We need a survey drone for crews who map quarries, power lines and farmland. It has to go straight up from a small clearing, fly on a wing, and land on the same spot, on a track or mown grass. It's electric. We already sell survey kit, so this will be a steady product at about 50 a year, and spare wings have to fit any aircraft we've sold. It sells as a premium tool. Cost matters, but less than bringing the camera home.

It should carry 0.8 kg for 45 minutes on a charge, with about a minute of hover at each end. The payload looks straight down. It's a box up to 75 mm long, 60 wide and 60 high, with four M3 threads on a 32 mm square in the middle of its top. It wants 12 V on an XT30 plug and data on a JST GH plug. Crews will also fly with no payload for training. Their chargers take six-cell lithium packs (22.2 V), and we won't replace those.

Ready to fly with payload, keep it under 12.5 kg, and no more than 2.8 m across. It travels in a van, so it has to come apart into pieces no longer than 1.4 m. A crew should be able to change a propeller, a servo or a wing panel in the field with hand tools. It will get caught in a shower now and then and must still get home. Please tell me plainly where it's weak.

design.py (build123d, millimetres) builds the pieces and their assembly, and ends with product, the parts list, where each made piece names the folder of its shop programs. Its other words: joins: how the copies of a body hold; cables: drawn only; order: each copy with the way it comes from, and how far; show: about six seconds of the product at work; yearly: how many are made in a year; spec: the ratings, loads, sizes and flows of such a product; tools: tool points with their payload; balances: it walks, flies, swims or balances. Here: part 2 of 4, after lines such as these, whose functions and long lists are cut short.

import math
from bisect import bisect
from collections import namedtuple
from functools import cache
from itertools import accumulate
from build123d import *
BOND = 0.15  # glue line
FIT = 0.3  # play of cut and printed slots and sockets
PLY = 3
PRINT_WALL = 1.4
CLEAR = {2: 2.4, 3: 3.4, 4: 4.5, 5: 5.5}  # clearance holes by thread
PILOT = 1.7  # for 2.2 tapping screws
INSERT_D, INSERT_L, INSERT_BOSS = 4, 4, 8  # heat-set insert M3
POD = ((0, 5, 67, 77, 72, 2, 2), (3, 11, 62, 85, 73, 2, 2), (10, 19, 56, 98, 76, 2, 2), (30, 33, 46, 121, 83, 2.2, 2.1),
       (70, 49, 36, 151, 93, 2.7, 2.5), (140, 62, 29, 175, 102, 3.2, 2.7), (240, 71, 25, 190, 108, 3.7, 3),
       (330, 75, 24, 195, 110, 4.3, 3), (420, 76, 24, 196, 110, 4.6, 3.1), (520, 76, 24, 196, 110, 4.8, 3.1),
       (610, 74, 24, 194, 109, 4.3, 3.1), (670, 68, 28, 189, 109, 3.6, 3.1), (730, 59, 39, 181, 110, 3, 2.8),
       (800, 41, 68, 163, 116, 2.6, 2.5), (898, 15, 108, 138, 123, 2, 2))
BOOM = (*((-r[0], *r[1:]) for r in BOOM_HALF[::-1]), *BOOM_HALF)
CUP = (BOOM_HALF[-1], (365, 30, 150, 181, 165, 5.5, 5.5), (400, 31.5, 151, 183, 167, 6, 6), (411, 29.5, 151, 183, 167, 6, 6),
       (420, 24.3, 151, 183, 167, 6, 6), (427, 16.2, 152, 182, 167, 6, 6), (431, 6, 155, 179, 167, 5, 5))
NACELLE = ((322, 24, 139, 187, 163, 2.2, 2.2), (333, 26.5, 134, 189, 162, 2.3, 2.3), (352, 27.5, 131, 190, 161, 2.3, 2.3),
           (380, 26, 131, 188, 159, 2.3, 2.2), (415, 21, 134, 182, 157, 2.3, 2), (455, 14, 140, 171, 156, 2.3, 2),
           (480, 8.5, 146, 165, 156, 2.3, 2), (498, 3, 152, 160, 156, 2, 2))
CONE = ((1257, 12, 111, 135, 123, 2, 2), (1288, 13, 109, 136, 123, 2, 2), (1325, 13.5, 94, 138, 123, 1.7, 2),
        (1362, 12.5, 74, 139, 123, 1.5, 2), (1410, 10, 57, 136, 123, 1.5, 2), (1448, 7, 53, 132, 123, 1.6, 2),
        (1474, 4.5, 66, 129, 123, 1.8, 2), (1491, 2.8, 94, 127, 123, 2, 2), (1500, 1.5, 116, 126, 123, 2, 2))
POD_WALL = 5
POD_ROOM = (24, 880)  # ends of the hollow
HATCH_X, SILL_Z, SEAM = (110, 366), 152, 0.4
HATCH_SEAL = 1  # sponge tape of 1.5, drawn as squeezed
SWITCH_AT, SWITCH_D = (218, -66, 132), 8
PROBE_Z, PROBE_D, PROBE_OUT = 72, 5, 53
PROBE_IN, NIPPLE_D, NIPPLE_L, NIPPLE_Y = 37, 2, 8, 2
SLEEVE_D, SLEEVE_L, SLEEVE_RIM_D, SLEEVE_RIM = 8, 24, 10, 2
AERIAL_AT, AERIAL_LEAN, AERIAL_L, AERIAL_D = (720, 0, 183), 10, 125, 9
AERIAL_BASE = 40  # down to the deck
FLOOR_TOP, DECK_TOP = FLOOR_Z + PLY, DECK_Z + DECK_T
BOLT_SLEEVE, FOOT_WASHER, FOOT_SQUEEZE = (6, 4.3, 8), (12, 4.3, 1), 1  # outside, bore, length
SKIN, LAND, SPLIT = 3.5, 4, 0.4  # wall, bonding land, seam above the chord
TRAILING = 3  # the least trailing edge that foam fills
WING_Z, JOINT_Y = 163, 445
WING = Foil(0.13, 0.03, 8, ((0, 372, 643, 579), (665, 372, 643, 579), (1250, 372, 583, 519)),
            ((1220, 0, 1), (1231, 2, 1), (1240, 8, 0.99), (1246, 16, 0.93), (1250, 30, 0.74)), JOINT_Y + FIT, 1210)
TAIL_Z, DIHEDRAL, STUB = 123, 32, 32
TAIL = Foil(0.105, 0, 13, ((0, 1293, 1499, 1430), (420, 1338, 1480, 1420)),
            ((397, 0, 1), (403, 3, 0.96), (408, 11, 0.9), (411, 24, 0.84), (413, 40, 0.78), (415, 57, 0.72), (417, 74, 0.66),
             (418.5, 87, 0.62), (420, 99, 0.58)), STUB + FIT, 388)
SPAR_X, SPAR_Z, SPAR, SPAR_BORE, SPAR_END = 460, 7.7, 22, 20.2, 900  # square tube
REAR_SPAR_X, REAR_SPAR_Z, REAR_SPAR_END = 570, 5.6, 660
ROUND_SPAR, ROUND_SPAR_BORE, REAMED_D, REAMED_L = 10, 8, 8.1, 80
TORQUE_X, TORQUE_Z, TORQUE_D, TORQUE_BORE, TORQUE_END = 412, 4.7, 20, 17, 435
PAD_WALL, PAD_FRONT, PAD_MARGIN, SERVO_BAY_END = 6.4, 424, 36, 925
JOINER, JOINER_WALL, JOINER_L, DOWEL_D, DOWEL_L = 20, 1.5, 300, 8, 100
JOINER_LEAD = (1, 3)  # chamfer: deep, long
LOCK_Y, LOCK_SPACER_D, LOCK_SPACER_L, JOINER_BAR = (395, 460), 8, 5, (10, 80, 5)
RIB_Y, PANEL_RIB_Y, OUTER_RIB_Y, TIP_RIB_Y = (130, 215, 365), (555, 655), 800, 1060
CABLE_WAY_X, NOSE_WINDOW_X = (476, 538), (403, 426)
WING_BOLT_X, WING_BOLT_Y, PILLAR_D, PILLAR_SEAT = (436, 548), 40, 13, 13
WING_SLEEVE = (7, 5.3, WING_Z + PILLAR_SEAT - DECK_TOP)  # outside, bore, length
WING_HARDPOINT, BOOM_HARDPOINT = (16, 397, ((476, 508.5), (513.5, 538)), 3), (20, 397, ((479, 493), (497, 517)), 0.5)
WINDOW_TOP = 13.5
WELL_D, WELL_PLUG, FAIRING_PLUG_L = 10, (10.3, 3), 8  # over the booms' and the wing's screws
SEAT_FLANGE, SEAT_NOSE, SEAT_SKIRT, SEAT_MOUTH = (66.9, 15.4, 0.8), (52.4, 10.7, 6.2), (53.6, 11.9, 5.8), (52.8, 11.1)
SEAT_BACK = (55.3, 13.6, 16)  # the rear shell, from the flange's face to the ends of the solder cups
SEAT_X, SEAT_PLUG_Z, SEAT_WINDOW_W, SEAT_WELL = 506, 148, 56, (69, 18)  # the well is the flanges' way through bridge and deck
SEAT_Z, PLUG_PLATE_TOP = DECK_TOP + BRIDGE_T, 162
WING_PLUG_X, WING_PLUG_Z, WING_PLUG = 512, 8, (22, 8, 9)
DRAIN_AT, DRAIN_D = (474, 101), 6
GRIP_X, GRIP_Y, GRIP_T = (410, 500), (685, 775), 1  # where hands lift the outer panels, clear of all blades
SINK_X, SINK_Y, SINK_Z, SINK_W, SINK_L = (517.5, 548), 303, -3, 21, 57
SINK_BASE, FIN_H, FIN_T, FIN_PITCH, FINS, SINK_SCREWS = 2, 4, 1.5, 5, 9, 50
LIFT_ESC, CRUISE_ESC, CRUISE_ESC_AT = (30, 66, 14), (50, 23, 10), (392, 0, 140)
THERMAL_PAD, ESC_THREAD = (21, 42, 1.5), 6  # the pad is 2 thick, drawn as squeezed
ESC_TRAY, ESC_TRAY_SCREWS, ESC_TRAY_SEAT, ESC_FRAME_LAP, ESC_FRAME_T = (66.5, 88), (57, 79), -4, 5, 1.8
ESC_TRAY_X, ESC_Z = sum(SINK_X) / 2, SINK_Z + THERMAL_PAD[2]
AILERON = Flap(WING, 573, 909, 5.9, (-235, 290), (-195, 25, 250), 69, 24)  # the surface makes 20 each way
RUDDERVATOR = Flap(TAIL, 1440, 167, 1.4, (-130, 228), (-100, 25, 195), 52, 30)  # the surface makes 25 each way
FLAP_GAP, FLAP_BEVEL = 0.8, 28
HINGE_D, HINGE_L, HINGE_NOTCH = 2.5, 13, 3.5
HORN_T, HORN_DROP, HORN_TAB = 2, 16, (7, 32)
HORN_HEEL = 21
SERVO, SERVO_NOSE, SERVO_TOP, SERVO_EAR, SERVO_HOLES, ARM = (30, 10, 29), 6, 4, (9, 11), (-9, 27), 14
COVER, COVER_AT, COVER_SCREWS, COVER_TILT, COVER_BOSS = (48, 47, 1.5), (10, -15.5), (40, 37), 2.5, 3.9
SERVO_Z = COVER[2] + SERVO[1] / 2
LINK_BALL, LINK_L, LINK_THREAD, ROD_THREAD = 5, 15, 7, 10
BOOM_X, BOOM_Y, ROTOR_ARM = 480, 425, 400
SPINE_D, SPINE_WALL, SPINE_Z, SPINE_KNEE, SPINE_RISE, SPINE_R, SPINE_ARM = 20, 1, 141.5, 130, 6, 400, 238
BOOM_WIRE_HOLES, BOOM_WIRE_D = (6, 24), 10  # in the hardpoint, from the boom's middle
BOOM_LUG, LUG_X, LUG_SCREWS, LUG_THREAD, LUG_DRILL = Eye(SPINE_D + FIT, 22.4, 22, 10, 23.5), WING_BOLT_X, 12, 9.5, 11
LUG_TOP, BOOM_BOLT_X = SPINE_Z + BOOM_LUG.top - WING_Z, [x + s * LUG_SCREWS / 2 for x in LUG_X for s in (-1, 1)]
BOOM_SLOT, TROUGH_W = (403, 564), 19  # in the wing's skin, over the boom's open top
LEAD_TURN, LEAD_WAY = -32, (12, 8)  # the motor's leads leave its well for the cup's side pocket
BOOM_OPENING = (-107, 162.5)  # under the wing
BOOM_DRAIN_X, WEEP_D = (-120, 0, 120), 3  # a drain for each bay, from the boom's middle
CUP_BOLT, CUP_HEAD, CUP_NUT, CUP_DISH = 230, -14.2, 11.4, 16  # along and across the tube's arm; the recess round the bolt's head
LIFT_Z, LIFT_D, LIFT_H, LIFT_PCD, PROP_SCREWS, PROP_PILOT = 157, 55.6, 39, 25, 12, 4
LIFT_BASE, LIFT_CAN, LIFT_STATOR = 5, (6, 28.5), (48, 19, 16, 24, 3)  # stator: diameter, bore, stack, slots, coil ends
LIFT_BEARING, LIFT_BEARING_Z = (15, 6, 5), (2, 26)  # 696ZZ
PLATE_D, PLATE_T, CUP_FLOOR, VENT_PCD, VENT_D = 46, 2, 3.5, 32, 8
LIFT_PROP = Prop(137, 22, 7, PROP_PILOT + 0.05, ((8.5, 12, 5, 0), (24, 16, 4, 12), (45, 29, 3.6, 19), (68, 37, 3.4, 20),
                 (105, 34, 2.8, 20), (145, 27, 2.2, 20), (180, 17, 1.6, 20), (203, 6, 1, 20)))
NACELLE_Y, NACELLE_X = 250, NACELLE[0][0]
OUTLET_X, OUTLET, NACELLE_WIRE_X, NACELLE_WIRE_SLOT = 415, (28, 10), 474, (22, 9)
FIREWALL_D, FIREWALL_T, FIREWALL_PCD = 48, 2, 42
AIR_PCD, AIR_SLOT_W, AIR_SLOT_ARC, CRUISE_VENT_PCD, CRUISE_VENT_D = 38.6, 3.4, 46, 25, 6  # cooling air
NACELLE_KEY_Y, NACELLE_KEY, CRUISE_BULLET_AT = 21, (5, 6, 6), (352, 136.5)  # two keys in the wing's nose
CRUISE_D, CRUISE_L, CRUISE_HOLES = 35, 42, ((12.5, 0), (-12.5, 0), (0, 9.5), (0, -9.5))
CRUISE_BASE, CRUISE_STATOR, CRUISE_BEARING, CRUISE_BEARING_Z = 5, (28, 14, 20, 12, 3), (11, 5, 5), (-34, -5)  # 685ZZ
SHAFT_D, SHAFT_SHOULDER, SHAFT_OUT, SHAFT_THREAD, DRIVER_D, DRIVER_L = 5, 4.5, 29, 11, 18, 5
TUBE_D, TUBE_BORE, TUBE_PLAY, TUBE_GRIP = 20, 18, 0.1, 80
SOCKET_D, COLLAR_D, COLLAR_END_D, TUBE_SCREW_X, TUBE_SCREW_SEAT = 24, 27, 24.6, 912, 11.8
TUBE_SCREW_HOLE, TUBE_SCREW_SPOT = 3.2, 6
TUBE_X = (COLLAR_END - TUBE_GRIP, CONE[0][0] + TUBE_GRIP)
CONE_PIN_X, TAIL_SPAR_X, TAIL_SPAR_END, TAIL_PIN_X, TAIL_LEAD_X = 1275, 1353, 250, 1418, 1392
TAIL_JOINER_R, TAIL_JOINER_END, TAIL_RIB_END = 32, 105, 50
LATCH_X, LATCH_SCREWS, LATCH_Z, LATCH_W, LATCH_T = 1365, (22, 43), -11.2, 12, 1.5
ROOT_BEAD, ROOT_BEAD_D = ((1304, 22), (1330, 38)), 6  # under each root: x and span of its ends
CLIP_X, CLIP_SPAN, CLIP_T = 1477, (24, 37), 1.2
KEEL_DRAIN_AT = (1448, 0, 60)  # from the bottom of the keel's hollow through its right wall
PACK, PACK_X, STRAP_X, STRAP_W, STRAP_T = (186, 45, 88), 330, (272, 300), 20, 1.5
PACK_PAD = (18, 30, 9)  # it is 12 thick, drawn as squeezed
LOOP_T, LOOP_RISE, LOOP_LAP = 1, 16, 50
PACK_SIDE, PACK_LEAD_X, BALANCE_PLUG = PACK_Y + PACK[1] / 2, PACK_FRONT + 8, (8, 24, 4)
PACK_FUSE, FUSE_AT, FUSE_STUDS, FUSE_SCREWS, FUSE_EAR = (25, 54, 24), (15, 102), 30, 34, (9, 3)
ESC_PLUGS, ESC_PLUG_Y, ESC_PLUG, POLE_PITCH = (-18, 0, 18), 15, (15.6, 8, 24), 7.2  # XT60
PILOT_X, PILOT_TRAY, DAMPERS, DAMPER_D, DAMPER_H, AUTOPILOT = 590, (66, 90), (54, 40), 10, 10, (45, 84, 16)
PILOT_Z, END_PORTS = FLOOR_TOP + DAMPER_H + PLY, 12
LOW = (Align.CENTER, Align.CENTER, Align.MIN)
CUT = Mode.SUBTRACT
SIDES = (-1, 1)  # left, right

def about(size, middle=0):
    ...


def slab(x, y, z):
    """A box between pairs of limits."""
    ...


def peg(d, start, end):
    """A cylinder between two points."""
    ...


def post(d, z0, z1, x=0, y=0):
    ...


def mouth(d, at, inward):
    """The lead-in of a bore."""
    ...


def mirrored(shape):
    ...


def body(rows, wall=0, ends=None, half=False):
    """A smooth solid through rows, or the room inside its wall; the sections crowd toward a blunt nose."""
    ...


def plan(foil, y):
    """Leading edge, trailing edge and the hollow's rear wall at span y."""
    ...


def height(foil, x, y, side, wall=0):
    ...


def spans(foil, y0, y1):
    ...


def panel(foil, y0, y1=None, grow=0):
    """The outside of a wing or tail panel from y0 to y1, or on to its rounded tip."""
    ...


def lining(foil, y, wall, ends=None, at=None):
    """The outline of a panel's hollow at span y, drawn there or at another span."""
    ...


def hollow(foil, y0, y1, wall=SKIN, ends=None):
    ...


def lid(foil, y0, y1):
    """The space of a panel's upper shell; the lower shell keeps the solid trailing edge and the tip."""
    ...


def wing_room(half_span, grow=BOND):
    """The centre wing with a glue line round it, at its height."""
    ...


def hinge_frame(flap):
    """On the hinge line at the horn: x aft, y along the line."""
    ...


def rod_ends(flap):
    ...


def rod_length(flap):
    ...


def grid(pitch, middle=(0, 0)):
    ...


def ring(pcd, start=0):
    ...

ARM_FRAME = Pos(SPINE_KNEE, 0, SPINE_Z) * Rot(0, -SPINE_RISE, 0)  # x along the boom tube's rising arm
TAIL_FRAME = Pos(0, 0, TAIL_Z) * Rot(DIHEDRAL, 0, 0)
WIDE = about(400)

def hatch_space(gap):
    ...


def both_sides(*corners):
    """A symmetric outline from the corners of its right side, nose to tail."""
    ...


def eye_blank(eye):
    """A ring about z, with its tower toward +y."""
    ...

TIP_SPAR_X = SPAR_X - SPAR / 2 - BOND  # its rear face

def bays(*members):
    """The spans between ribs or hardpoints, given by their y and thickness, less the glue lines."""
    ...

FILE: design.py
def padded_room(y0, y1, pads):
    """A wing's hollow, less the skins' pads. pads: front, rear and span of each."""
    between = Solid.make_loft([lining(WING, y, PAD_WALL, (TORQUE_X, plan(WING, y)[2] - LAND)) for y in spans(WING, y0 - 1, y1 + 1)], ruled=True)
    between &= slab((0, 1000), (y0 - 2, y1 + 2), about(SPAR + FIT, SPAR_Z))
    spar = slab(about(SPAR + FIT, SPAR_X), (y0, SPAR_END), about(SPAR + FIT, SPAR_Z))
    with BuildPart() as room:
        add(hollow(WING, y0, y1))
        add([pad for front, rear, span in pads for pad in slab((front, rear), span, WIDE).cut(between, spar).solids()], mode=CUT)
    return room.part


@cache
def centre_room():
    rear = plan(WING, 0)[2] - PAD_MARGIN
    members = ((WING_BOLT_Y, WING_HARDPOINT[0]), *((y, PLY) for y in RIB_Y), (BOOM_Y, BOOM_HARDPOINT[0]), (JOINT_Y - PLY / 2, PLY))
    pads = [(PAD_FRONT, ESC_TRAY_X - ESC_TRAY[0] / 2 - ESC_FRAME_LAP - BOND if a < SINK_Y < b else rear, sorted((s * a, s * b)))
            for a, b in bays(*members) for s in SIDES]
    return padded_room(-JOINT_Y - 1, JOINT_Y + 1, pads)


@cache
def outer_room():
    inner = bays((WING.root + PLY / 2, PLY), *((y, PLY) for y in (*PANEL_RIB_Y, OUTER_RIB_Y)))
    outer = bays((SERVO_BAY_END, 0), (TIP_RIB_Y, PLY), (WING.hollow_end - PAD_MARGIN, 0))
    pads = [(front, plan(WING, span[1])[2] - PAD_MARGIN, span) for front, group in ((PAD_FRONT, inner), (TIP_SPAR_X + BOND, outer)) for span in group]
    return padded_room(WING.root - 1, WING.hollow_end, pads)


def make_centre_wing_lower_shell():
    with BuildPart() as shell:
        add(panel(WING, -JOINT_Y, JOINT_Y))
        add(lid(WING, -JOINT_Y - 1, JOINT_Y + 1), mode=CUT)
        add(centre_room(), mode=CUT)
        with BuildSketch():
            with Locations([(x, WING_BOLT_Y) for x in WING_BOLT_X]):
                Circle(PILLAR_D / 2 + BOND)
            with Locations((ESC_TRAY_X, SINK_Y)):
                RectangleRounded(ESC_TRAY[0] + 2 * FIT, ESC_TRAY[1] + 2 * FIT, 3 + FIT)
            with Locations((sum(BOOM_SLOT) / 2, BOOM_Y)):
                RectangleRounded(BOOM_SLOT[1] - BOOM_SLOT[0], TROUGH_W, 3)
            with Locations([(plan(WING, 0)[0], y) for y in about(2 * NACELLE_KEY_Y, NACELLE_Y)]):
                Rectangle(2 * NACELLE_KEY[0], NACELLE_KEY[1] + FIT)
            with Locations((NACELLE_WIRE_X, NACELLE_Y)):
                SlotOverall(*NACELLE_WIRE_SLOT)
            with Locations((SPAR_X, LOCK_Y[0])):
                Circle(LOCK_SPACER_D / 2 + BOND)
            with Locations(DRAIN_AT):
                Circle(DRAIN_D / 2 + BOND)
            mirror(about=Plane.XZ)
            with Locations((sum(CABLE_WAY_X) / 2, 0)):
                RectangleRounded(CABLE_WAY_X[1] - CABLE_WAY_X[0], SEAT_WINDOW_W, 5)
        extrude(amount=-20, mode=CUT)
    return shell.part


def make_centre_wing_upper_shell():
    with BuildPart() as shell:
        add(panel(WING, -JOINT_Y, JOINT_Y) & lid(WING, -JOINT_Y - 1, JOINT_Y + 1))
        add(centre_room(), mode=CUT)
        for row, y in ((WING_BOLT_X, WING_BOLT_Y), (BOOM_BOLT_X, BOOM_Y)):
            add([post(WELL_D, 0, 40, x, s * y) for x in row for s in SIDES], mode=CUT)
    return shell.part


def hinge_hole(flap, y, way):
    """A drilled hole from the hinge line, ahead (-1) or aft (1)."""
    with BuildPart() as hole:
        with BuildSketch():
            Polygon((0, 0), (way * (HINGE_L + 0.3 * HINGE_D), 0), (way * HINGE_L, HINGE_D / 2), (0, HINGE_D / 2), align=None)
        revolve(axis=Axis.X)
    return hinge_frame(flap) * Pos(0, y) * hole.part


def panel_room(foil):
    """The hollow of an outer wing or a tail panel; the tail's spar lies in a moulded bed."""
    if foil is WING:
        return [outer_room()]
    room = hollow(foil, foil.root - 1, foil.hollow_end)
    bed = slab(about(ROUND_SPAR + 2 * LAND, TAIL_SPAR_X), (TAIL_RIB_END + 1, TAIL_SPAR_END + LAND), WIDE)
    return [*room.cut(bed).solids(), peg(ROUND_SPAR + FIT, (TAIL_SPAR_X, STUB, 0), (TAIL_SPAR_X, TAIL_SPAR_END + FIT, 0))]


@cache
def lower_shell(flap, drilled):
    foil = flap.foil
    with BuildPart() as shell:
        add(panel(foil, foil.root))
        add(lid(foil, foil.root - 1, foil.hollow_end + LAND), mode=CUT)
        for room in panel_room(foil):
            add(room, mode=CUT)
        add(hinge_frame(flap) * slab((-FLAP_GAP, 100), flap.ends, WIDE), mode=CUT)
        if drilled:
            add([hinge_hole(flap, y, -1) for y in flap.hinges], mode=CUT)
        with BuildSketch(Plane(hinge_frame(flap) * Pos(-flap.ahead, 0))), Locations(COVER_AT):
            RectangleRounded(COVER[0] + 2 * SEAM, COVER[1] + 2 * SEAM, 3 + SEAM)
        extrude(amount=-20, mode=CUT)
        lock = (SPAR_X, LOCK_Y[1]) if foil is WING else (LATCH_X, LATCH_SCREWS[1])
        add(post(LOCK_SPACER_D + FIT, -20, 0, *lock), mode=CUT)
    return shell.part


@cache
def upper_shell(foil):
    with BuildPart() as shell:
        add(panel(foil, foil.root, foil.tip[0][0]) & lid(foil, foil.root - 1, foil.hollow_end + LAND))
        for room in panel_room(foil):
            add(room, mode=CUT)
        if foil is TAIL:
            add([hinge_hole(RUDDERVATOR, y, -1) for y in RUDDERVATOR.hinges], mode=CUT)  # moulded grooves over the hinges' tips
    return shell.part


@cache
def control_surface(flap, drilled):
    """The panel's trailing part, with a bevelled nose, notches for the hinges and a slot for the horn."""
    frame, back = hinge_frame(flap), 20 * math.tan(math.radians(FLAP_BEVEL))
    first, last = flap.ends[0] + FLAP_GAP, flap.ends[1] - FLAP_GAP
    with BuildPart() as surface:
        with BuildSketch(Plane(frame * Pos(0, last) * Rot(90, 0, 0))):
            Polygon(*both_sides((0, 1), (back, 21), (100, 21)), align=None)
        extrude(amount=last - first)
        add(panel(flap.foil, flap.foil.root, flap.foil.tip[0][0]), mode=Mode.INTERSECT)
        for y in flap.hinges:
            add(frame * slab((-1, HINGE_NOTCH), about(2 * HINGE_D, y), WIDE), mode=CUT)
            if drilled:
                add(hinge_hole(flap, y, 1), mode=CUT)
        add(frame * slab((HORN_TAB[0] - FIT / 2, HORN_TAB[1] + FIT / 2), about(HORN_T + FIT), WIDE), mode=CUT)
    return surface.part


def make_wing_lower_shell_right(drilled=True):
    return lower_shell(AILERON, drilled)


def make_wing_lower_shell_left(drilled=True):
    return mirrored(lower_shell(AILERON, drilled))


def make_wing_upper_shell_right():
    return upper_shell(WING)


def make_wing_upper_shell_left():
    return mirrored(upper_shell(WING))


def make_aileron_right(drilled=True):
    return control_surface(AILERON, drilled)


def make_aileron_left(drilled=True):
    return mirrored(control_surface(AILERON, drilled))


def make_wing_grip_right():
    """A rubber sheet stuck under the outer panel's spar; it shows where to lift, and spares the skin."""
    ends = (GRIP_Y[0] - 1, GRIP_Y[1] + 1)
    with BuildPart() as grip:
        add(panel(WING, *ends, BOND + GRIP_T) & slab(GRIP_X, GRIP_Y, (-40, 0)))
        add(panel(WING, *ends, BOND), mode=CUT)
    return grip.part


def make_wing_grip_left():
    return mirrored(make_wing_grip_right())


def spar_ways():
    return [slab(about(SPAR + FIT, SPAR_X), WIDE, about(SPAR + FIT, SPAR_Z)),
            peg(ROUND_SPAR + FIT, *((REAR_SPAR_X, y, REAR_SPAR_Z) for y in WIDE)), peg(TORQUE_D + FIT, *((TORQUE_X, y, TORQUE_Z) for y in WIDE))]


def rib(y, windows, spars, ends=None, thick=PLY):
    """A rib for span y, about y = 0. windows: first and last x of each; spars: how many pass through it."""
    with BuildPart() as web:
        extrude(Face(lining(WING, y + thick / 2, SKIN + BOND, ends, -thick / 2)), thick, dir=(0, 1, 0))
        for first, last in windows:
            low = max(height(WING, x, y, -1, SKIN) for x in (first, last)) + PLY
            high = min(height(WING, x, y, 1, SKIN) for x in (first, last)) - PLY
            with BuildSketch(Plane.XZ), Locations(((first + last) / 2, (low + high) / 2)):
                RectangleRounded(last - first, high - low, 3)
            extrude(amount=thick, both=True, mode=CUT)
        for way in spar_ways()[:spars]:
            add(way, mode=CUT)
    return web.part


def make_rib():
    return rib(0, [CABLE_WAY_X], 3)


def make_joint_rib():
    with BuildPart() as web:
        add(rib(0, [], 2))
        add(slab(about(WING_PLUG[0] + FIT, WING_PLUG_X), WIDE, about(WING_PLUG[1] + FIT, WING_PLUG_Z)), mode=CUT)
    return web.part


def make_outer_rib():
    return rib(OUTER_RIB_Y, [NOSE_WINDOW_X, (CABLE_WAY_X[0], 528)], 1)


def make_tip_rib():
    return rib(TIP_RIB_Y, [(456, 500)], 0, (TIP_SPAR_X, plan(WING, TIP_RIB_Y + PLY)[2] - BOND))


def make_tip_spar():
    """A web that laps the main spar and carries on to the tip."""
    ends = (OUTER_RIB_Y + PLY / 2, WING.hollow_end - 1)
    with BuildPart() as web:
        with BuildSketch(Plane.YZ.offset(-PLY / 2)):
            Polygon(*((y, height(WING, TIP_SPAR_X, y, -1, SKIN + BOND)) for y in ends),
                    *((y, height(WING, TIP_SPAR_X - PLY, y, 1, SKIN + BOND)) for y in ends[::-1]), align=None)
        extrude(amount=PLY)
    return web.part


def solid_rib(wide, nose, windows, low):
    """A block round both spars and the torque tube, bonded to both skins, with short windows for the cables."""
    with BuildPart() as web:
        add(hollow(WING, *about(wide), SKIN + BOND, (nose, plan(WING, 0)[2] - BOND)))
        for first, last in windows:
            with BuildSketch(Plane.XZ), Locations(((first + last) / 2, (low + WINDOW_TOP) / 2)):
                RectangleRounded(last - first, WINDOW_TOP - low, 3)
            extrude(amount=wide, both=True, mode=CUT)
        add(spar_ways(), mode=CUT)
        add([mouth(TORQUE_D + FIT, (TORQUE_X, s * wide / 2, TORQUE_Z), (0, -s, 0)) for s in SIDES], mode=CUT)
    return web.part


def make_wing_hardpoint():
    """Its two pillars stand on the deck, and their sleeves take the wing bolts' squeeze."""
    foot = DECK_TOP - WING_Z
    with BuildPart() as point:
        add(solid_rib(*WING_HARDPOINT))
        for x in WING_BOLT_X:
            add(post(PILLAR_D, foot, height(WING, x, 0, 1, SKIN + 1.2), x))
            add([post(WING_SLEEVE[0] + FIT, foot, 40, x), post(9.5, PILLAR_SEAT, 40, x)], mode=CUT)
    return point.part


def make_boom_hardpoint():
    """The towers of the boom's lugs enter its two sockets, and are screwed from above through sleeves."""
    with BuildPart() as point:
        add(solid_rib(*BOOM_HARDPOINT))
        add([slab(about(BOOM_LUG.length + 2 * FIT, x), about(BOOM_LUG.wide + FIT), (-20, LUG_TOP)) for x in LUG_X], mode=CUT)
        with BuildSketch(Plane.XY.offset(SPAR_Z)), Locations([(BOOM_X + x, 0) for x in BOOM_WIRE_HOLES]):
            Circle(BOOM_WIRE_D / 2)
        extrude(amount=-20, mode=CUT)
        for x in BOOM_BOLT_X:
            add(post(BOLT_SLEEVE[0] + FIT, 0, 40, x), mode=CUT)
            add(post(8.5, LUG_TOP + BOLT_SLEEVE[2], 40, x), mode=CUT)
    return point.part


def make_plug_plate():
    """Bonded over the lower shell's window between the hardpoints; the wing's two plugs are potted in its collars, which back their flanges."""
    inside = 2 * (WING_BOLT_Y - BOND) - WING_HARDPOINT[0]
    collar = (SEAT_PLUG_Z + SEAT_FLANGE[2] - WING_Z, PLUG_PLATE_TOP - WING_Z)
    with BuildPart() as plate:
        add(hollow(WING, *about(inside), SKIN + BOND, (SPAR_X + SPAR / 2 + BOND, CABLE_WAY_X[1] + 6)))
        split(bisect_by=Plane.XY.offset(collar[1]), keep=Keep.BOTTOM)
        for grow, mode in ((FIT + 2 * PRINT_WALL, Mode.ADD), (FIT, CUT)):
            add([slab(about(SEAT_BACK[0] + grow, SEAT_X), about(SEAT_BACK[1] + grow, s * ESC_PLUG_Y), collar) for s in SIDES], mode=mode)
    return plate.part


def make_wing_joiner():
    with BuildPart() as joiner:
        Box(JOINER, JOINER_L - 2 * JOINER_LEAD[1], JOINER)
        for end in joiner.faces().filter_by(Axis.Y):
            extrude(end, JOINER_LEAD[1], taper=math.degrees(math.atan2(*JOINER_LEAD)))
        Box(JOINER - 2 * JOINER_WALL, JOINER_L, JOINER - 2 * JOINER_WALL, mode=CUT)
        add([post(CLEAR[3], -JOINER, 0, 0, y - JOINT_Y) for y in LOCK_Y], mode=CUT)
    return joiner.part


def make_joiner_bar():
    """Bonded inside the joiner, it gives both lock screws their thread."""
    with BuildPart() as bar:
        Box(*JOINER_BAR, align=LOW)
        with GridLocations(0, LOCK_Y[1] - LOCK_Y[0], 1, 2):
            Hole(1.5)  # M3
    return bar.part


def make_controller_frame():
    """Bonded inside the lower shell round the window of the controller tray."""
    along, span = (size + 2 * ESC_FRAME_LAP for size in ESC_TRAY)
    screws = grid(ESC_TRAY_SCREWS, (ESC_TRAY_X, 0))
    with BuildPart() as frame:
        add(hollow(WING, *about(span), SKIN + BOND) & slab(about(along, ESC_TRAY_X), WIDE, (-20, ESC_Z + ESC_FRAME_T)))
        add(slab(about(ESC_TRAY[0] + 2 * FIT, ESC_TRAY_X), about(ESC_TRAY[1] + 2 * FIT), (-20, ESC_Z)), mode=CUT)
        add(slab(about(SINK_X[1] - SINK_X[0] + LIFT_ESC[0] + 2, ESC_TRAY_X), about(LIFT_ESC[1] + 3), WIDE), mode=CUT)
        add(slab(about(ESC_TRAY_SCREWS[0] - 10, ESC_TRAY_X), about(ESC_TRAY[1] - 3), WIDE), mode=CUT)  # the leads come out too
        add([post(6, ESC_Z, ESC_Z + 7, *at) for at in screws])
        add([post(PILOT, -20, 20, *at) for at in screws], mode=CUT)
    return frame.part


def make_controller_tray():
    """Flush in the wing's underside. Each heat sink is screwed through it to its controller, with a thermal pad between them."""
    with BuildPart() as tray:
        with BuildSketch(Plane.XY.offset(ESC_Z)), Locations((ESC_TRAY_X, 0)):
            RectangleRounded(*ESC_TRAY, 3)
        extrude(amount=-20)
        add(panel(WING, -50, 50), mode=Mode.INTERSECT)
        for x in SINK_X:
            add(slab(about(SINK_W + 2 * FIT, x), about(SINK_L + 2 * FIT), (-20, SINK_Z)), mode=CUT)
            add(slab(about(SINK_W + 2 * FIT, x), about(THERMAL_PAD[1] + 1), WIDE), mode=CUT)
            add([post(CLEAR[3], -20, 20, x, y) for y in about(SINK_SCREWS)], mode=CUT)
        for at in grid(ESC_TRAY_SCREWS, (ESC_TRAY_X, 0)):
            add(post(CLEAR[2], -20, 20, *at), mode=CUT)
            add(post(5, -20, ESC_TRAY_SEAT, *at), mode=CUT)
    return tray.part


def make_heat_sink():
    """Its fins point to +z and run with the air."""
    with BuildPart() as sink:
        Box(SINK_W, SINK_L, SINK_BASE, align=LOW)
        with Locations((0, 0, SINK_BASE)), GridLocations(0, FIN_PITCH, 1, FINS):
            Box(SINK_W, FIN_T, FIN_H, align=LOW)
        with GridLocations(0, SINK_SCREWS, 1, 2):
            Hole(CLEAR[3] / 2)
    return sink.part


# ---------------------------------------------------------------- nacelles and booms

def make_nacelle():
    x, _, z = CRUISE_ESC_AT
    bosses = [peg(5.6, (NACELLE_X - 2, y, WING_Z + up), (NACELLE_X + 9, y, WING_Z + up)) for y, up in ring(FIREWALL_PCD, 45)]
    rim = peg(70, (NACELLE_X - 2, 0, WING_Z), (NACELLE_X + 5, 0, WING_Z)).cut(peg(FIREWALL_PCD, (0, 0, WING_Z), (1000, 0, WING_Z)))
    rails = [slab((x - CRUISE_ESC[0] / 2, OUTLET_X - OUTLET[0] / 2), about(4, y), (0, z)) for y in about(CRUISE_ESC[1] - 4)]  # air passes between
    nose, (deep, wide, high) = plan(WING, 0)[0], NACELLE_KEY
    key = slab((nose - deep, nose + deep - FIT), about(wide, NACELLE_KEY_Y), (WING_Z - high, WING_Z))
    root = slab((nose - deep, nose - FIT), (NACELLE_KEY_Y, 40), (WING_Z - high, WING_Z))
    with BuildPart() as nacelle:
        add(body(NACELLE))
        add(body(NACELLE, PRINT_WALL, (NACELLE_X - 1, NACELLE[-1][0] - 8)).cut(rim, *rails, *bosses, root, root.mirror(Plane.XZ)), mode=CUT)
        add(wing_room(50), mode=CUT)
        add([key, key.mirror(Plane.XZ)])
        add([peg(PILOT, (NACELLE_X, y, WING_Z + up), (NACELLE_X + 9.1, y, WING_Z + up)) for y, up in ring(FIREWALL_PCD, 45)], mode=CUT)
        with BuildSketch(Plane.XY.offset(z + 4)), Locations((OUTLET_X, 0)):
            SlotOverall(*OUTLET)
        extrude(amount=-20, mode=CUT)
    return nacelle.part


def make_firewall():
    air_way = Edge.make_circle(AIR_PCD / 2, start_angle=90 - AIR_SLOT_ARC / 2, end_angle=90 + AIR_SLOT_ARC / 2)
    with BuildPart() as wall:
        with BuildSketch():
            Circle(FIREWALL_D / 2)
            Circle(4.5, mode=CUT)
            with Locations(*CRUISE_HOLES):
                Circle(CLEAR[3] / 2, mode=CUT)
            with Locations(ring(FIREWALL_PCD, 45)):
                Circle(CLEAR[2] / 2, mode=CUT)
            with Locations(ring(CRUISE_VENT_PCD, 45)):
                Circle(CRUISE_VENT_D / 2, mode=CUT)  # air through the motor
            with PolarLocations(0, 4):
                SlotArc(air_way, AIR_SLOT_W, mode=CUT)  # air round its bell
        extrude(amount=FIREWALL_T)
    return wall.part


def make_hub_driver():
    with BuildPart() as driver:
        Cylinder(DRIVER_D / 2, DRIVER_L, align=LOW)
        chamfer(driver.edges().sort_by(Axis.Z)[-1], 1)
        Hole(SHAFT_D / 2)
    return driver.part

def make_boom_tube():
    end = (ARM_FRAME * Pos(SPINE_ARM, 0)).position
    with BuildPart() as tube:
        with BuildLine() as path:
            FilletPolyline((-end.X, 0, end.Z), (-SPINE_KNEE, 0, SPINE_Z), (SPINE_KNEE, 0, SPINE_Z), end, radius=SPINE_R)
        with BuildSketch(Plane(path.wire() @ 0, x_dir=(0, 1, 0), z_dir=path.wire() % 0)):
            Circle(SPINE_D / 2)
            Circle(SPINE_D / 2 - SPINE_WALL, mode=CUT)
        sweep(path=path.wire())
        add([Rot(0, 0, turn) * ARM_FRAME * post(CLEAR[3], -20, 20, CUP_BOLT) for turn in (0, 180)], mode=CUT)
    return tube.part


def make_boom_lug():
    """Bonded round the boom tube; two screws draw its tower into the wing's hardpoint."""
    top = BOOM_LUG.top
    with BuildPart() as lug:
        add(eye_blank(BOOM_LUG))
        for d, depth in ((3.3, LUG_DRILL), (4, LUG_THREAD)):  # M4
            add([peg(d, (0, top, z), (0, top - depth, z)) for z in about(LUG_SCREWS)], mode=CUT)
    return lug.part


BOOM_ROOM = about(2 * (BOOM[-1][0] - LAND))


def boom_bores():
    """Seats on the seam for the tube and its lugs, the opening under the wing, the wires' ways through both ends, and the drains."""
    (front, rear), side = BOOM_OPENING, TROUGH_W / 2
    drafted = Wire.make_polygon([(x, y, SPINE_Z) for x, y in ((front, -1), (rear, -1), (rear - 1, side), (front + 1, side))])
    wire_way = Solid.extrude(Face(Wire.make_polygon([(185, y, z) for y, z in ((-1, -7), (20, -6), (20, 6), (-1, 7))])), (SPINE_ARM - 186, 0, 0))
    arm = [ARM_FRAME * peg(SPINE_D + FIT, (150, 0, 0), (SPINE_ARM, 0, 0)), ARM_FRAME * wire_way]
    return [peg(SPINE_D + FIT, (-SPINE_KNEE, 0, SPINE_Z), (SPINE_KNEE, 0, SPINE_Z)), Solid.extrude(Face(drafted), (0, 0, 100)),
            *arm, *(bore.mirror(Plane.YZ) for bore in arm), *(post(WEEP_D, 0, SPINE_Z, x) for x in BOOM_DRAIN_X),
            *(peg(BOOM_LUG.outside + FIT, *((x, 0, SPINE_Z) for x in about(BOOM_LUG.length + 2 * FIT, lug - BOOM_X))) for lug in LUG_X)]


@cache
def make_boom_shell_right():
    beds = [slab(about(2 * LAND, s * (SPINE_KNEE - 16)), WIDE, (0, SPINE_Z + 3)) for s in SIDES]  # the tube lies in them
    with BuildPart() as shell:
        add(body(BOOM, half=True))
        for room in body(BOOM, SKIN, BOOM_ROOM, True).cut(*beds).solids():
            add(room, mode=CUT)
        for bore in boom_bores():
            add(bore, mode=CUT)
        add(Pos(-BOOM_X, 0) * wing_room(50), mode=CUT)
    return shell.part


def make_boom_shell_left():
    return mirrored(make_boom_shell_right())


def make_motor_cup():
    """The boom's rounded end: a socket for the tube and a well for the lift motor."""
    floor = LIFT_Z - CUP_FLOOR
    motor = Pos(ROTOR_ARM, 0, floor) * Rot(0, 0, LEAD_TURN)
    entry = (CUP[0][0], 0, SPINE_Z + (CUP[0][0] - SPINE_KNEE) * math.tan(math.radians(SPINE_RISE)))
    with BuildPart() as cup:
        add(body(CUP))
        for pocket in body(CUP, 1.8, (CUP[0][0] - 1, ROTOR_ARM - 33)).cut(slab((0, 500), about(SPINE_D + 5), (0, 250))).solids():
            add(pocket, mode=CUT)
        add(post(LIFT_D + 2, LIFT_Z, 250, ROTOR_ARM), mode=CUT)
        add(post(PLATE_D + 2 * FIT, 0, floor, ROTOR_ARM), mode=CUT)
        add(ARM_FRAME * peg(SPINE_D + FIT, (150, 0, 0), (SPINE_ARM, 0, 0)), mode=CUT)
        add(mouth(SPINE_D + FIT, entry, (1, 0, 0)), mode=CUT)
        add(motor * slab((-LIFT_D / 2 - 14, 0), about(LEAD_WAY[0]), (CUP_FLOOR, CUP_FLOOR + LEAD_WAY[1])), mode=CUT)
        for d, low, high in ((CLEAR[3], -20, 20), (CUP_DISH, -20, CUP_HEAD), (9, CUP_NUT, 20)):
            add(ARM_FRAME * post(d, low, high, CUP_BOLT), mode=CUT)
        extrude(motor * motor_holes(), CUP_FLOOR, mode=CUT)
    return cup.part


def motor_holes():
    with BuildSketch() as holes:
        Circle(6)  # under the shaft's end
        with Locations(ring(LIFT_PCD, 45)):
            Circle(CLEAR[3] / 2)
        with Locations(ring(VENT_PCD)):
            Circle(VENT_D / 2)
    return holes.sketch


def make_motor_plate():
    with BuildPart() as plate:
        Cylinder(PLATE_D / 2, PLATE_T, align=LOW)
        extrude(motor_holes(), PLATE_T, mode=CUT)
    return plate.part


# ---------------------------------------------------------------- tail

@cache
def cone_skin():
    stub = TAIL_FRAME * panel(TAIL, 0.3, STUB)
    with BuildPart() as skin:
        for feature in (body(CONE), stub, stub.mirror(Plane.XZ)):
            add(feature)
    return skin.part


def root_bead():
    """A round rib under the root's nose; its end laps the panel and guides it home."""
    start, end = (Vector(x, y, height(TAIL, x, y, -1)) for x, y in ROOT_BEAD)
    with BuildPart() as bead:
        add(peg(ROOT_BEAD_D, start, end))
        fillet(bead.edges().filter_by(GeomType.CIRCLE), 0.4 * ROOT_BEAD_D)
        add(panel(TAIL, STUB - FIT, TAIL_RIB_END, FIT), mode=CUT)
    return TAIL_FRAME * bead.part


def make_tail_cone():
    """The fairing round the tube's end, with the keel and the roots of both panels."""
    boss, bead = TAIL_FRAME * post(INSERT_BOSS, LATCH_Z, 0, LATCH_X, LATCH_SCREWS[0]), root_bead()
    stub_room = TAIL_FRAME * hollow(TAIL, 7, STUB + 1, PRINT_WALL, (1306, 1470))
    solid = [slab((TAIL_SPAR_X - 6.5, LATCH_X + 4.5), WIDE, (TAIL_Z - 6, 250)), peg(TUBE_D + 3, (CONE[0][0], 0, TAIL_Z), (TUBE_X[1] + 2, 0, TAIL_Z))]
    stub_cuts = [*stub_room.cut(*solid, TAIL_FRAME * slab(about(7, TAIL_PIN_X), (STUB - 13, 60), WIDE)).solids(),
                 TAIL_FRAME * post(INSERT_D, LATCH_Z, LATCH_Z + INSERT_L + 2, LATCH_X, LATCH_SCREWS[0]),
                 TAIL_FRAME * slab(about(DOWEL_D + FIT, TAIL_SPAR_X), (-2, 60), (-(DOWEL_D + FIT) / 2, 40)),
                 TAIL_FRAME * peg(3 + FIT, (TAIL_PIN_X, STUB - 14, 0), (TAIL_PIN_X, STUB + 1, 0))]
    with BuildPart() as cone:
        for feature in (cone_skin(), boss, boss.mirror(Plane.XZ), bead, bead.mirror(Plane.XZ)):
            add(feature)
        add(body(CONE, PRINT_WALL, (1322, 1466)).cut(*solid), mode=CUT)
        for feature in stub_cuts:
            add(feature, mode=CUT)
            add(feature.mirror(Plane.XZ), mode=CUT)
        add(peg(TUBE_D + FIT, (1200, 0, TAIL_Z), (TUBE_X[1], 0, TAIL_Z)), mode=CUT)
        add(peg(TUBE_BORE - 1, (1200, 0, TAIL_Z), (TUBE_X[1] + 3, 0, TAIL_Z)), mode=CUT)
        add(mouth(TUBE_D + FIT, (CONE[0][0], 0, TAIL_Z), (1, 0, 0)), mode=CUT)
        add(post(4 + FIT, 0, 250, CONE_PIN_X), mode=CUT)
        add(peg(WEEP_D, KEEL_DRAIN_AT, Vector(KEEL_DRAIN_AT) + (0, 20, 0)), mode=CUT)
    return cone.part


def make_cone_cap():
    """Bonded in the cone's slot, it shuts the joiner in."""
    crown = TAIL_Z + TAIL_JOINER_R * (1 / math.cos(math.radians(DIHEDRAL)) - 1) + (DOWEL_D + FIT) / 2
    end = (TAIL_FRAME * Pos(0, STUB + 1, (DOWEL_D + FIT) / 2)).position
    with BuildPart() as cap:
        with BuildSketch(Plane.YZ.offset(TAIL_SPAR_X - DOWEL_D / 2)):
            Polygon((0, crown), (end.Y, end.Z), (end.Y, 200), (-end.Y, 200), (-end.Y, end.Z), align=None)
        extrude(amount=DOWEL_D)
        add(cone_skin(), mode=Mode.INTERSECT)
    return cap.part


def make_tail_clip():
    """Bonded over the root's trailing edge; the panel's own edge slides into it."""
    span, edge = CLIP_SPAN[0], plan(TAIL, CLIP_SPAN[0])[1]
    with BuildPart() as clip:
        with BuildSketch(Plane.XZ):
            for grow, mode in ((BOND + CLIP_T, Mode.ADD), (BOND, CUT)):
                Polygon(*both_sides((CLIP_X, height(TAIL, CLIP_X, span, 1) + grow), (edge + grow, TRAILING / 2 + grow)), align=None, mode=mode)
        extrude(amount=(CLIP_SPAN[1] - span) / 2, both=True)
    return clip.part


def make_tail_joiner():
    end = (TAIL_FRAME * Pos(0, TAIL_JOINER_END)).position
    with BuildPart() as joiner:
        with BuildLine() as path:
            FilletPolyline((0, -end.Y, end.Z), (0, 0, TAIL_Z), end, radius=TAIL_JOINER_R)
        with BuildSketch(Plane(path.wire() @ 0, z_dir=path.wire() % 0)):
            Circle(DOWEL_D / 2)
        sweep(path=path.wire())
        chamfer(joiner.faces().filter_by(GeomType.PLANE).edges(), 0.5)
    return joiner.part


@cache
def make_tail_rib_right():
    with BuildPart() as web:
        add(hollow(TAIL, TAIL.root, TAIL_RIB_END, SKIN + BOND))
        for ends in ((1200, TAIL_SPAR_X - 7), (LATCH_X + 5, TAIL_PIN_X - 4), (TAIL_PIN_X + 4, 1500)):
            add(slab(ends, (TAIL.root + PLY, 60), WIDE), mode=CUT)
        add(post(INSERT_BOSS, LATCH_Z, 0, LATCH_X, LATCH_SCREWS[1]))
        add(post(INSERT_D, LATCH_Z, LATCH_Z + INSERT_L + 2, LATCH_X, LATCH_SCREWS[1]), mode=CUT)
        for d, x in ((ROUND_SPAR + FIT, TAIL_SPAR_X), (3 + FIT, TAIL_PIN_X)):
            add(peg(d, (x, 0, 0), (x, 60, 0)), mode=CUT)
        with BuildSketch(Plane.XZ), Locations((TAIL_LEAD_X, 0)):
            SlotOverall(20, 7)
        extrude(amount=-60, mode=CUT)
    return web.part


def make_tail_rib_left():
    return mirrored(make_tail_rib_right())


def make_tail_strap():
    with BuildPart() as latch:
        with BuildSketch():
            SlotCenterToCenter(LATCH_SCREWS[1] - LATCH_SCREWS[0], LATCH_W, rotation=90)
            with GridLocations(0, LATCH_SCREWS[1] - LATCH_SCREWS[0], 1, 2):
                Circle(CLEAR[3] / 2, mode=CUT)
        extrude(amount=LATCH_T)
    return latch.part


def make_tail_lower_shell_right(drilled=True):
    return lower_shell(RUDDERVATOR, drilled)


def make_tail_lower_shell_left(drilled=True):
    return mirrored(lower_shell(RUDDERVATOR, drilled))


def make_tail_upper_shell_right():
    return upper_shell(TAIL)


def make_tail_upper_shell_left():
    return mirrored(upper_shell(TAIL))


def make_ruddervator_right(drilled=True):
    return control_surface(RUDDERVATOR, drilled)


def make_ruddervator_left(drilled=True):
    return mirrored(control_surface(RUDDERVATOR, drilled))


# ---------------------------------------------------------------- servo bays and linkages

def make_servo_frame():
    """Bonded inside the lower shell across the servo's window."""
    with BuildPart() as frame:
        with BuildSketch():
            RectangleRounded(COVER[0] + 4, COVER[1] + 14, 3)
        extrude(amount=2.5)
        add([post(6, 0, 6, *at) for at in grid(COVER_SCREWS)])
        with BuildSketch():
            RectangleRounded(COVER[0] - 3, COVER_SCREWS[1] - 8, 2)
            RectangleRounded(COVER_SCREWS[0] - 7, COVER[1] - 5, 1)
            with Locations(grid(COVER_SCREWS)):
                Circle(PILOT / 2)
        extrude(amount=10, mode=CUT)
    return frame.part


@cache
def make_servo_cover_right():
    """It carries the servo on two posts, and lets the arm out through a slot."""
    with BuildPart() as cover:
        with BuildSketch(), Locations(COVER_AT):
            RectangleRounded(*COVER[:2], 3)
        extrude(amount=COVER[2])
        for at in grid(COVER_SCREWS, COVER_AT):
            add(post(5.4, 0, COVER_BOSS, *at))
            add(post(CLEAR[2], 0, COVER_BOSS, *at), mode=CUT)
        for x in SERVO_HOLES:
            add(slab(about(5.4, x), (-SERVO_EAR[1] - 7, -SERVO_EAR[1]), (0, SERVO_Z + 3)))
            add(peg(PILOT, (x, -SERVO_EAR[1] - 7, SERVO_Z), (x, -SERVO_EAR[1], SERVO_Z)), mode=CUT)
        add(slab(about(14.6), about(HORN_T + 1.2), WIDE), mode=CUT)
    return cover.part


def make_servo_cover_left():
    return mirrored(make_servo_cover_right())


def make_horn():
    front, rear = HORN_TAB
    with BuildPart() as horn:
        with BuildSketch(Plane.XZ) as outline:
            Polygon((front, 3), (front, -7), (-4, 2 - HORN_DROP), (-4, -4 - HORN_DROP), (4, -4 - HORN_DROP), (HORN_HEEL, -6), (rear, -3), (rear, 3),
                    align=None)
            fillet(outline.vertices().filter_by_position(Axis.X, -5, 5), 3)
            with Locations((0, -HORN_DROP)):
                Circle(1.1, mode=CUT)
        extrude(amount=HORN_T / 2, both=True)
    return horn.part


def pushrod(flap):
    with BuildPart() as rod:
        Cylinder(1, rod_length(flap), rotation=(0, 90, 0))  # M2 at both ends
    return rod.part


def make_aileron_pushrod():
    return pushrod(AILERON)


def make_tail_pushrod():
    return pushrod(RUDDERVATOR)


# ---------------------------------------------------------------- bought parts

HEADS = {("ISO4762", 2): (3.8, 2, 1.5), ("ISO4762", 5): (8.5, 5, 4), ("ISO7380", 3): (5.7, 1.65, 2), ("ISO7380", 4): (7.6, 2.2, 2.5),
         ("TAPPING", 2.2): (4.2, 1.8, 1.4), ("THUMB", 4): (12, 3.5, 2.5)}  # diameter, height, key


def make_screw(standard, d, length):
    wide, high, key = HEADS[standard, d]
    with BuildPart() as screw:
        add([post(wide, 0, high), post(d, -length, 0)])
        fillet(screw.edges().sort_by(Axis.Z)[-1], high * (0.8 if standard in ("ISO7380", "TAPPING") else 0.1) - 0.1)
        chamfer(screw.edges().sort_by(Axis.Z)[0], d * (0.35 if standard == "TAPPING" else 0.12))
        with BuildSketch(Plane.XY.offset(high)):
            RegularPolygon(key / 2, 6, major_radius=False)
        extrude(amount=-0.6 * high, mode=CUT)
    return screw.part


def make_nut(d, flats, high, overall=0):
    with BuildPart() as nut:
        with BuildSketch():
            RegularPolygon(flats / 2, 6, major_radius=False)
        extrude(amount=high)
        if overall:
            add(post(flats - 0.6, high, overall))  # the nylon ring's collar
        Hole(d / 2)
    return nut.part


def make_sleeve(outside, bore, length):
    with BuildPart() as sleeve:
        Cylinder(outside / 2, length, align=LOW)
        Hole(bore / 2)
    return sleeve.part


def make_insert():
    with BuildPart() as insert:
        add(post(INSERT_D, -INSERT_L, 0))
        Hole(1.5)
    return insert.part


def make_round_spar(length, both_ends=False):
    """Reamed where a dowel or the tail's joiner slides in."""
    with BuildPart() as spar:
        add(make_sleeve(ROUND_SPAR, ROUND_SPAR_BORE, length))
        add([post(REAMED_D, z, z + REAMED_L) for z in (0, length - REAMED_L)[:1 + both_ends]], mode=CUT)
    return spar.part


def make_pin(d, length):
    with BuildPart() as pin:
        Cylinder(d / 2, length, align=LOW)
        chamfer(pin.edges().filter_by(GeomType.CIRCLE), d / 10)
    return pin.part


def make_tee_nut(d):
    with BuildPart() as nut:
        add([post(14, 0, 1), post(d + 1.5, -5.8, 0)])
        Hole(d / 2)
    return nut.part


def make_case(size, radius=1.5):
    """The outline of a bought module or connector, without its contacts"""
    with BuildPart() as case:
        Box(*size, align=LOW)
        fillet(case.edges().filter_by(Axis.Z), radius)
    return case.part


def make_seat_connector(male):
    """A D-sub that mates toward -z, its flange's face at z = 0. The shell's taper and the contacts are left out"""
    with BuildPart() as shell:
        add([make_case(SEAT_FLANGE, 1), make_case(SEAT_BACK), Rot(180, 0, 0) * make_case(SEAT_SKIRT if male else SEAT_NOSE)])
        if male:
            add(Rot(180, 0, 0) * make_case((*SEAT_MOUTH, SEAT_SKIRT[2])), mode=CUT)
    return shell.part


def make_square_spar(y0, y1, locks):
    with BuildPart() as spar:
        add(slab(about(SPAR), (y0, y1), about(SPAR)))
        add(slab(about(SPAR_BORE), (y0, y1), about(SPAR_BORE)), mode=CUT)
        add([post(CLEAR[3], -SPAR, 0, 0, y) for y in locks], mode=CUT)
    return spar.part


def make_tail_tube():
    with BuildPart() as tube:
        add(peg(TUBE_D - TUBE_PLAY, (TUBE_X[0], 0, 0), (TUBE_X[1], 0, 0)))
        add(peg(TUBE_BORE, (TUBE_X[0], 0, 0), (TUBE_X[1], 0, 0)), mode=CUT)
        add([post(TUBE_SCREW_HOLE, -20, 20, TUBE_SCREW_X), post(4.2, -20, 20, CONE_PIN_X)], mode=CUT)
    return tube.part


def make_probe():
    with BuildPart() as probe:
        add([post(PROBE_D - 0.06, -SLEEVE_L, PROBE_OUT), post(SLEEVE_D - 1, NIPPLE_L - PROBE_IN, -SLEEVE_L)])
        fillet(probe.edges().sort_by(Axis.Z)[-1], 1.5)
        add([post(NIPPLE_D, -PROBE_IN, -SLEEVE_L, 0, s * NIPPLE_Y) for s in SIDES])
        add(post(1.6, -SLEEVE_L, PROBE_OUT), mode=CUT)  # the passages to the nipples are left out
    return probe.part


def make_aerial():
    with BuildPart() as aerial:
        with BuildSketch(Plane.XZ):
            Polygon((0, -AERIAL_BASE), (AERIAL_D / 2, -AERIAL_BASE), (AERIAL_D / 2, 38), (2.5, 80), (1, AERIAL_L), (0, AERIAL_L), align=None)
        revolve(axis=Axis.Z)
    return aerial.part


def make_drain_grommet():
    with BuildPart() as grommet:
        add([post(DRAIN_D, 0, SKIN), post(DRAIN_D + 6, -4, 0)])
        fillet(grommet.edges().sort_by(Axis.Z)[0], 2.5)
        Hole(1)
    return grommet.part


def make_hatch_seal():
    with BuildPart() as seal:
        add(body(POD) & hatch_space(0))
        add(body(POD, POD_WALL, POD_ROOM), mode=CUT)
        add(hatch_space(HATCH_SEAL), mode=CUT)
    return seal.part


def make_lift_controller():
    with BuildPart() as controller:
        add(make_case(LIFT_ESC))
        add([post(3, 0, ESC_THREAD, 0, y) for y in about(SINK_SCREWS)], mode=CUT)
    return controller.part


def make_pack_fuse():
    with BuildPart() as holder:
        with BuildSketch():
            SlotCenterToCenter(FUSE_SCREWS, FUSE_EAR[0])
            with GridLocations(FUSE_SCREWS, 0, 2, 1):
                Circle(CLEAR[3] / 2, mode=CUT)
        extrude(amount=FUSE_EAR[1])
        add(make_case(PACK_FUSE, 4))
    return holder.part


def make_safety_switch():
    with BuildPart() as switch:
        add([post(SWITCH_D, -12, 0), post(SWITCH_D + 2.6, 0, 1.5), post(SWITCH_D - 1, 0, 2.5)])
    return switch.part


def make_damper():
    with BuildPart() as damper:
        Cylinder(DAMPER_D / 2, DAMPER_H, align=LOW)
        add([post(3, 0, 4), post(3, DAMPER_H - 4, DAMPER_H)], mode=CUT)
    return damper.part


def make_autopilot():
    with BuildPart() as pilot:
        add(make_case(AUTOPILOT, 4))
        chamfer(pilot.edges().group_by(Axis.Z)[-1], 1)
        with Locations((0, 0, AUTOPILOT[2])), GridLocations(AUTOPILOT[0] - 12, 9, 2, 8):
            Box(4.5, 7.5, 2, mode=CUT)  # keyed sockets
        with Locations((0, 0, AUTOPILOT[2] / 2)), GridLocations(END_PORTS, AUTOPILOT[1], 3, 2):
            Box(9, 2, 4.5, mode=CUT)
    return pilot.part


def make_pack():
    with BuildPart() as pack:
        Box(*PACK, align=LOW)
        fillet(pack.edges().filter_by(Axis.X), 3)
    return pack.part


def make_pack_loop():
    """Stuck on both sides of a pack, whose top is z = 0."""
    with BuildPart() as loop:
        with BuildSketch(Plane.YZ):
            with Locations((0, -LOOP_LAP)):
                RectangleRounded(PACK[1] + 2 * LOOP_T, 2 * (LOOP_LAP + LOOP_RISE + LOOP_T), 8 + LOOP_T)
                RectangleRounded(PACK[1], 2 * (LOOP_LAP + LOOP_RISE), 8, mode=CUT)
        extrude(amount=STRAP_W / 2, both=True)
        split(bisect_by=Plane.XY.offset(-LOOP_LAP))
    return loop.part


def make_pack_pad():
    with BuildPart() as pad:
        Box(*PACK_PAD, align=LOW)
        chamfer(pad.edges().group_by(Axis.Z)[0].sort_by(Axis.X)[0], 5)  # the pack slides under it
    return pad.part


def make_strap():
    with BuildPart() as strap:
        with BuildSketch(Plane.YZ):
            RectangleRounded(2 * (PACK_SIDE + STRAP_T), PACK[2] + PLY + 2 * STRAP_T, STRAP_T)
            Rectangle(2 * PACK_SIDE, PACK[2] + PLY, mode=CUT)
        extrude(amount=STRAP_W / 2, both=True)
    return strap.part


def make_stator(d, bore, stack, slots, coil):
    """Laminated teeth with a coil on each, about z = 0."""
    pitch = math.pi * d / slots
    with BuildPart() as stator:
        with BuildSketch():
            Circle(d / 2)
            with PolarLocations(d / 2, slots, 180 / slots):
                Rectangle(d / 3, pitch / 5, mode=CUT)
            Circle(bore / 2, mode=CUT)
        extrude(amount=stack / 2, both=True)
        with PolarLocations(0.39 * d, slots):
            Box(0.15 * d, 0.55 * pitch, stack + 2 * coil)
    return stator.part


def bell_can(d, air_gap_d, poles, z0, z1):
    """An outrunner's steel ring with its magnets."""
    with BuildPart() as can:
        with BuildSketch(Plane.XY.offset(z0)):
            Circle(d / 2)
            Circle(air_gap_d / 2, mode=CUT)
            with PolarLocations(air_gap_d / 2, poles):
                Rectangle(3.6, 1, mode=CUT)
        extrude(amount=z1 - z0)
    return can.part


def make_lift_motor_base():
    with BuildPart() as base:
        with BuildSketch():
            Circle(LIFT_STATOR[0] / 2)
            with Locations((-LIFT_STATOR[0] / 2, 0)):
                Rectangle(LIFT_D - LIFT_STATOR[0], 9)  # the leads' outlet
            with Locations(ring(VENT_PCD)):
                Circle(VENT_D / 2, mode=CUT)
            with Locations(ring(LIFT_PCD, 45)):
                Circle(1.5, mode=CUT)
        extrude(amount=LIFT_BASE)
        add(post(LIFT_STATOR[1], 0, LIFT_BEARING_Z[1] + LIFT_BEARING[2]))
        add(post(LIFT_BEARING[0] - 2, 0, LIFT_H), mode=CUT)
        add([post(LIFT_BEARING[0], 0, LIFT_BEARING_Z[0] + LIFT_BEARING[2]), post(LIFT_BEARING[0], LIFT_BEARING_Z[1], LIFT_H)], mode=CUT)
    return base.part


def make_lift_motor_bell():
    rim, top = LIFT_CAN[1], LIFT_H - 2
    with BuildPart() as bell:
        with BuildSketch(Plane.XZ):
            Polygon((LIFT_D / 2 - 2, rim), (LIFT_D / 2, rim), (LIFT_D / 2, rim + 1.5), (9, top), (9, top - 2.5), align=None)
        revolve(axis=Axis.Z)
        with PolarLocations(17.5, 6, 30):
            Hole(5.5)  # fan openings
        add(bell_can(LIFT_D, LIFT_STATOR[0] + 0.6, 28, *LIFT_CAN))
        add(post(LIFT_PROP.hub_d - 2, LIFT_BEARING_Z[1] + LIFT_BEARING[2] + 0.5, LIFT_H))
        add(post(LIFT_BEARING[1] - 0.04, 0.5, LIFT_H))
        add([post(8, 0.5, LIFT_BEARING_Z[0] - 0.05), post(8, LIFT_BEARING_Z[1] + LIFT_BEARING[2], LIFT_H), post(PROP_PILOT, LIFT_H, LIFT_H + 5)])
        add([post(3, LIFT_H - 6, LIFT_H, x) for x in about(PROP_SCREWS)], mode=CUT)
    return bell.part


def make_cruise_motor_base():
    """Its mounting face is z = 0; the motor lies toward -z and its shaft leaves toward +z."""
    with BuildPart() as base:
        with BuildSketch():
            Circle(CRUISE_D / 2)
            with Locations(*CRUISE_HOLES):
                Circle(1.5, mode=CUT)
            with Locations(ring(CRUISE_VENT_PCD, 45)):
                Circle(CRUISE_VENT_D / 2, mode=CUT)
        extrude(amount=-CRUISE_BASE)
        add(post(CRUISE_STATOR[1], CRUISE_BEARING_Z[0], 0))
        add(post(CRUISE_BEARING[0] - 2, -CRUISE_L, 0), mode=CUT)
        add([post(CRUISE_BEARING[0], -CRUISE_L, CRUISE_BEARING_Z[0] + CRUISE_BEARING[2]), post(CRUISE_BEARING[0], CRUISE_BEARING_Z[1], 0)], mode=CUT)
    return base.part


def make_cruise_motor_bell():
    with BuildPart() as bell:
        add(bell_can(CRUISE_D, CRUISE_STATOR[0] + 0.6, 14, 3 - CRUISE_L, -CRUISE_BASE - 1))
        with BuildSketch(Plane.XY.offset(-CRUISE_L)):
            Circle(CRUISE_D / 2)
            with PolarLocations(10, 5):
                Circle(3.5, mode=CUT)
        extrude(amount=3)
        add(post(SHAFT_D - 0.04, -CRUISE_L, SHAFT_OUT))
        add([post(7, -CRUISE_L, CRUISE_BEARING_Z[0]), post(7, 0.05, SHAFT_SHOULDER), post(SHAFT_D, SHAFT_OUT - SHAFT_THREAD, SHAFT_OUT)])
    return bell.part


def make_propeller(prop, hand):
    """Two twisted blades that pull toward +z; hand 1 turns anticlockwise seen from there."""
    sections = []
    for radius, chord, thick, steepest in prop.blade:
        angle = min(math.degrees(math.atan(prop.pitch / (2 * math.pi * radius))), steepest)
        turns = [math.pi * k / 6 for k in range(13)]
        points = [(radius, hand * chord * (math.cos(t) / 2 - 0.1 * (radius > 20)), thick / 2 * math.sin(t) * (1 + 0.3 * math.cos(t))) for t in turns]
        faces = [Edge.make_spline(side, parameters=list(range(7))) for side in (points[:7], points[6:])]
        sections.append(Pos(0, 0, prop.hub_h / 2) * Rot(hand * angle, 0, 0) * Wire(faces))
    blade = Solid.make_loft(sections)
    with BuildPart() as propeller:
        Cylinder(prop.hub_d / 2, prop.hub_h, rotation=(0, 0, 90), align=LOW)
        add([blade, Rot(0, 0, 180) * blade])
        Hole(prop.bore / 2)
        if prop is LIFT_PROP:
            with GridLocations(PROP_SCREWS, 0, 2, 1):
                Hole(1.6)
    return propeller.part


def make_clamp_plate():
    with BuildPart() as plate:
        Cylinder(LIFT_PROP.hub_d / 2 - 0.5, PLATE_T, align=LOW)
        with GridLocations(PROP_SCREWS, 0, 2, 1):
            Hole(CLEAR[3] / 2)
    return plate.part


def make_servo_case():
    """The output's axis is z, and the arm's middle plane z = 0."""
    with BuildPart() as case:
        add(slab((-SERVO_NOSE, SERVO[0] - SERVO_NOSE), about(SERVO[1]), (-SERVO_TOP - SERVO[2], -SERVO_TOP)))
        fillet(case.edges().filter_by(Axis.Z), 1)
        add(slab((SERVO_HOLES[0] - 2.5, SERVO_HOLES[1] + 2.5), about(SERVO[1] - 2), (-SERVO_EAR[1], -SERVO_EAR[0])))
        add([post(CLEAR[2], -20, 0, x) for x in SERVO_HOLES] + [post(4.06, -SERVO_TOP - 6, 0)], mode=CUT)
    return case.part


def make_servo_output():
    with BuildPart() as output:
        with BuildSketch():
            Circle(3.5)
            with Locations((ARM / 2, 0)):
                SlotCenterToCenter(ARM, 5)
            with Locations((ARM, 0)):
                Circle(1, mode=CUT)
        extrude(amount=HORN_T / 2, both=True)
        add(post(4, -SERVO_TOP - 6, HORN_T))
    return output.part


def make_hinge_half(moving):
    """A pinned hinge about y: the fixed half has the tongue and pin, the moving half the fork."""
    way = 1 if moving else -1
    with BuildPart() as half:
        add(peg(HINGE_D - 0.1, (way * 1.6, 0, 0), (way * (HINGE_L - 0.5), 0, 0)))
        for y in ((-1, -0.45), (0.45, 1)) if moving else (about(0.8),):
            add([peg(2, (0, y[0], 0), (0, y[1], 0)), slab(sorted((0, way * 2)), y, about(1.2))])
        add(peg(0.86 if moving else 0.8, (0, -1, 0), (0, 1, 0)), mode=CUT if moving else Mode.ADD)
    return half.part


def make_link_eye():
    with BuildPart() as eye:
        Cylinder(LINK_BALL / 2 + 1, 2.6)
        add([slab((2, 6), about(3), about(2.4)), peg(4, (5, 0, 0), (LINK_L, 0, 0))])
        Sphere(LINK_BALL / 2 - 0.06, mode=CUT)
        add(peg(2, (LINK_L - LINK_THREAD - 1, 0, 0), (LINK_L, 0, 0)), mode=CUT)
    return eye.part


def make_link_ball():
    with BuildPart() as ball:
        Sphere(LINK_BALL / 2 - 0.1)
        Cylinder(1.8, LINK_BALL)
        Hole(1.05)
    return ball.part


# ---------------------------------------------------------------- places

def across(place):
    """The place on the left that answers one on the right, for a mirrored piece or one symmetric about its XZ plane."""
    plane = Plane(place)
    origin, x_dir, z_dir = (Vector(v.X, -v.Y, v.Z) for v in (plane.origin, plane.x_dir, plane.z_dir))
    return Plane(origin, x_dir, z_dir).location


def pair(*places):
    """Places on the right side: first their answers on the left, then themselves."""
    return [*map(across, places), *places]


def on_flaps(frame, *places):
    """At the left and right aileron, then at the left and right ruddervator."""
    return [p for base, flap in FLAPS for p in pair(*(base * frame(flap) * place for place in places))]


def rod_frame(flap, share=0.5):
    front, rear = rod_ends(flap)
    return Plane(front + (rear - front) * share, rear - front, Plane(hinge_frame(flap)).y_dir).location
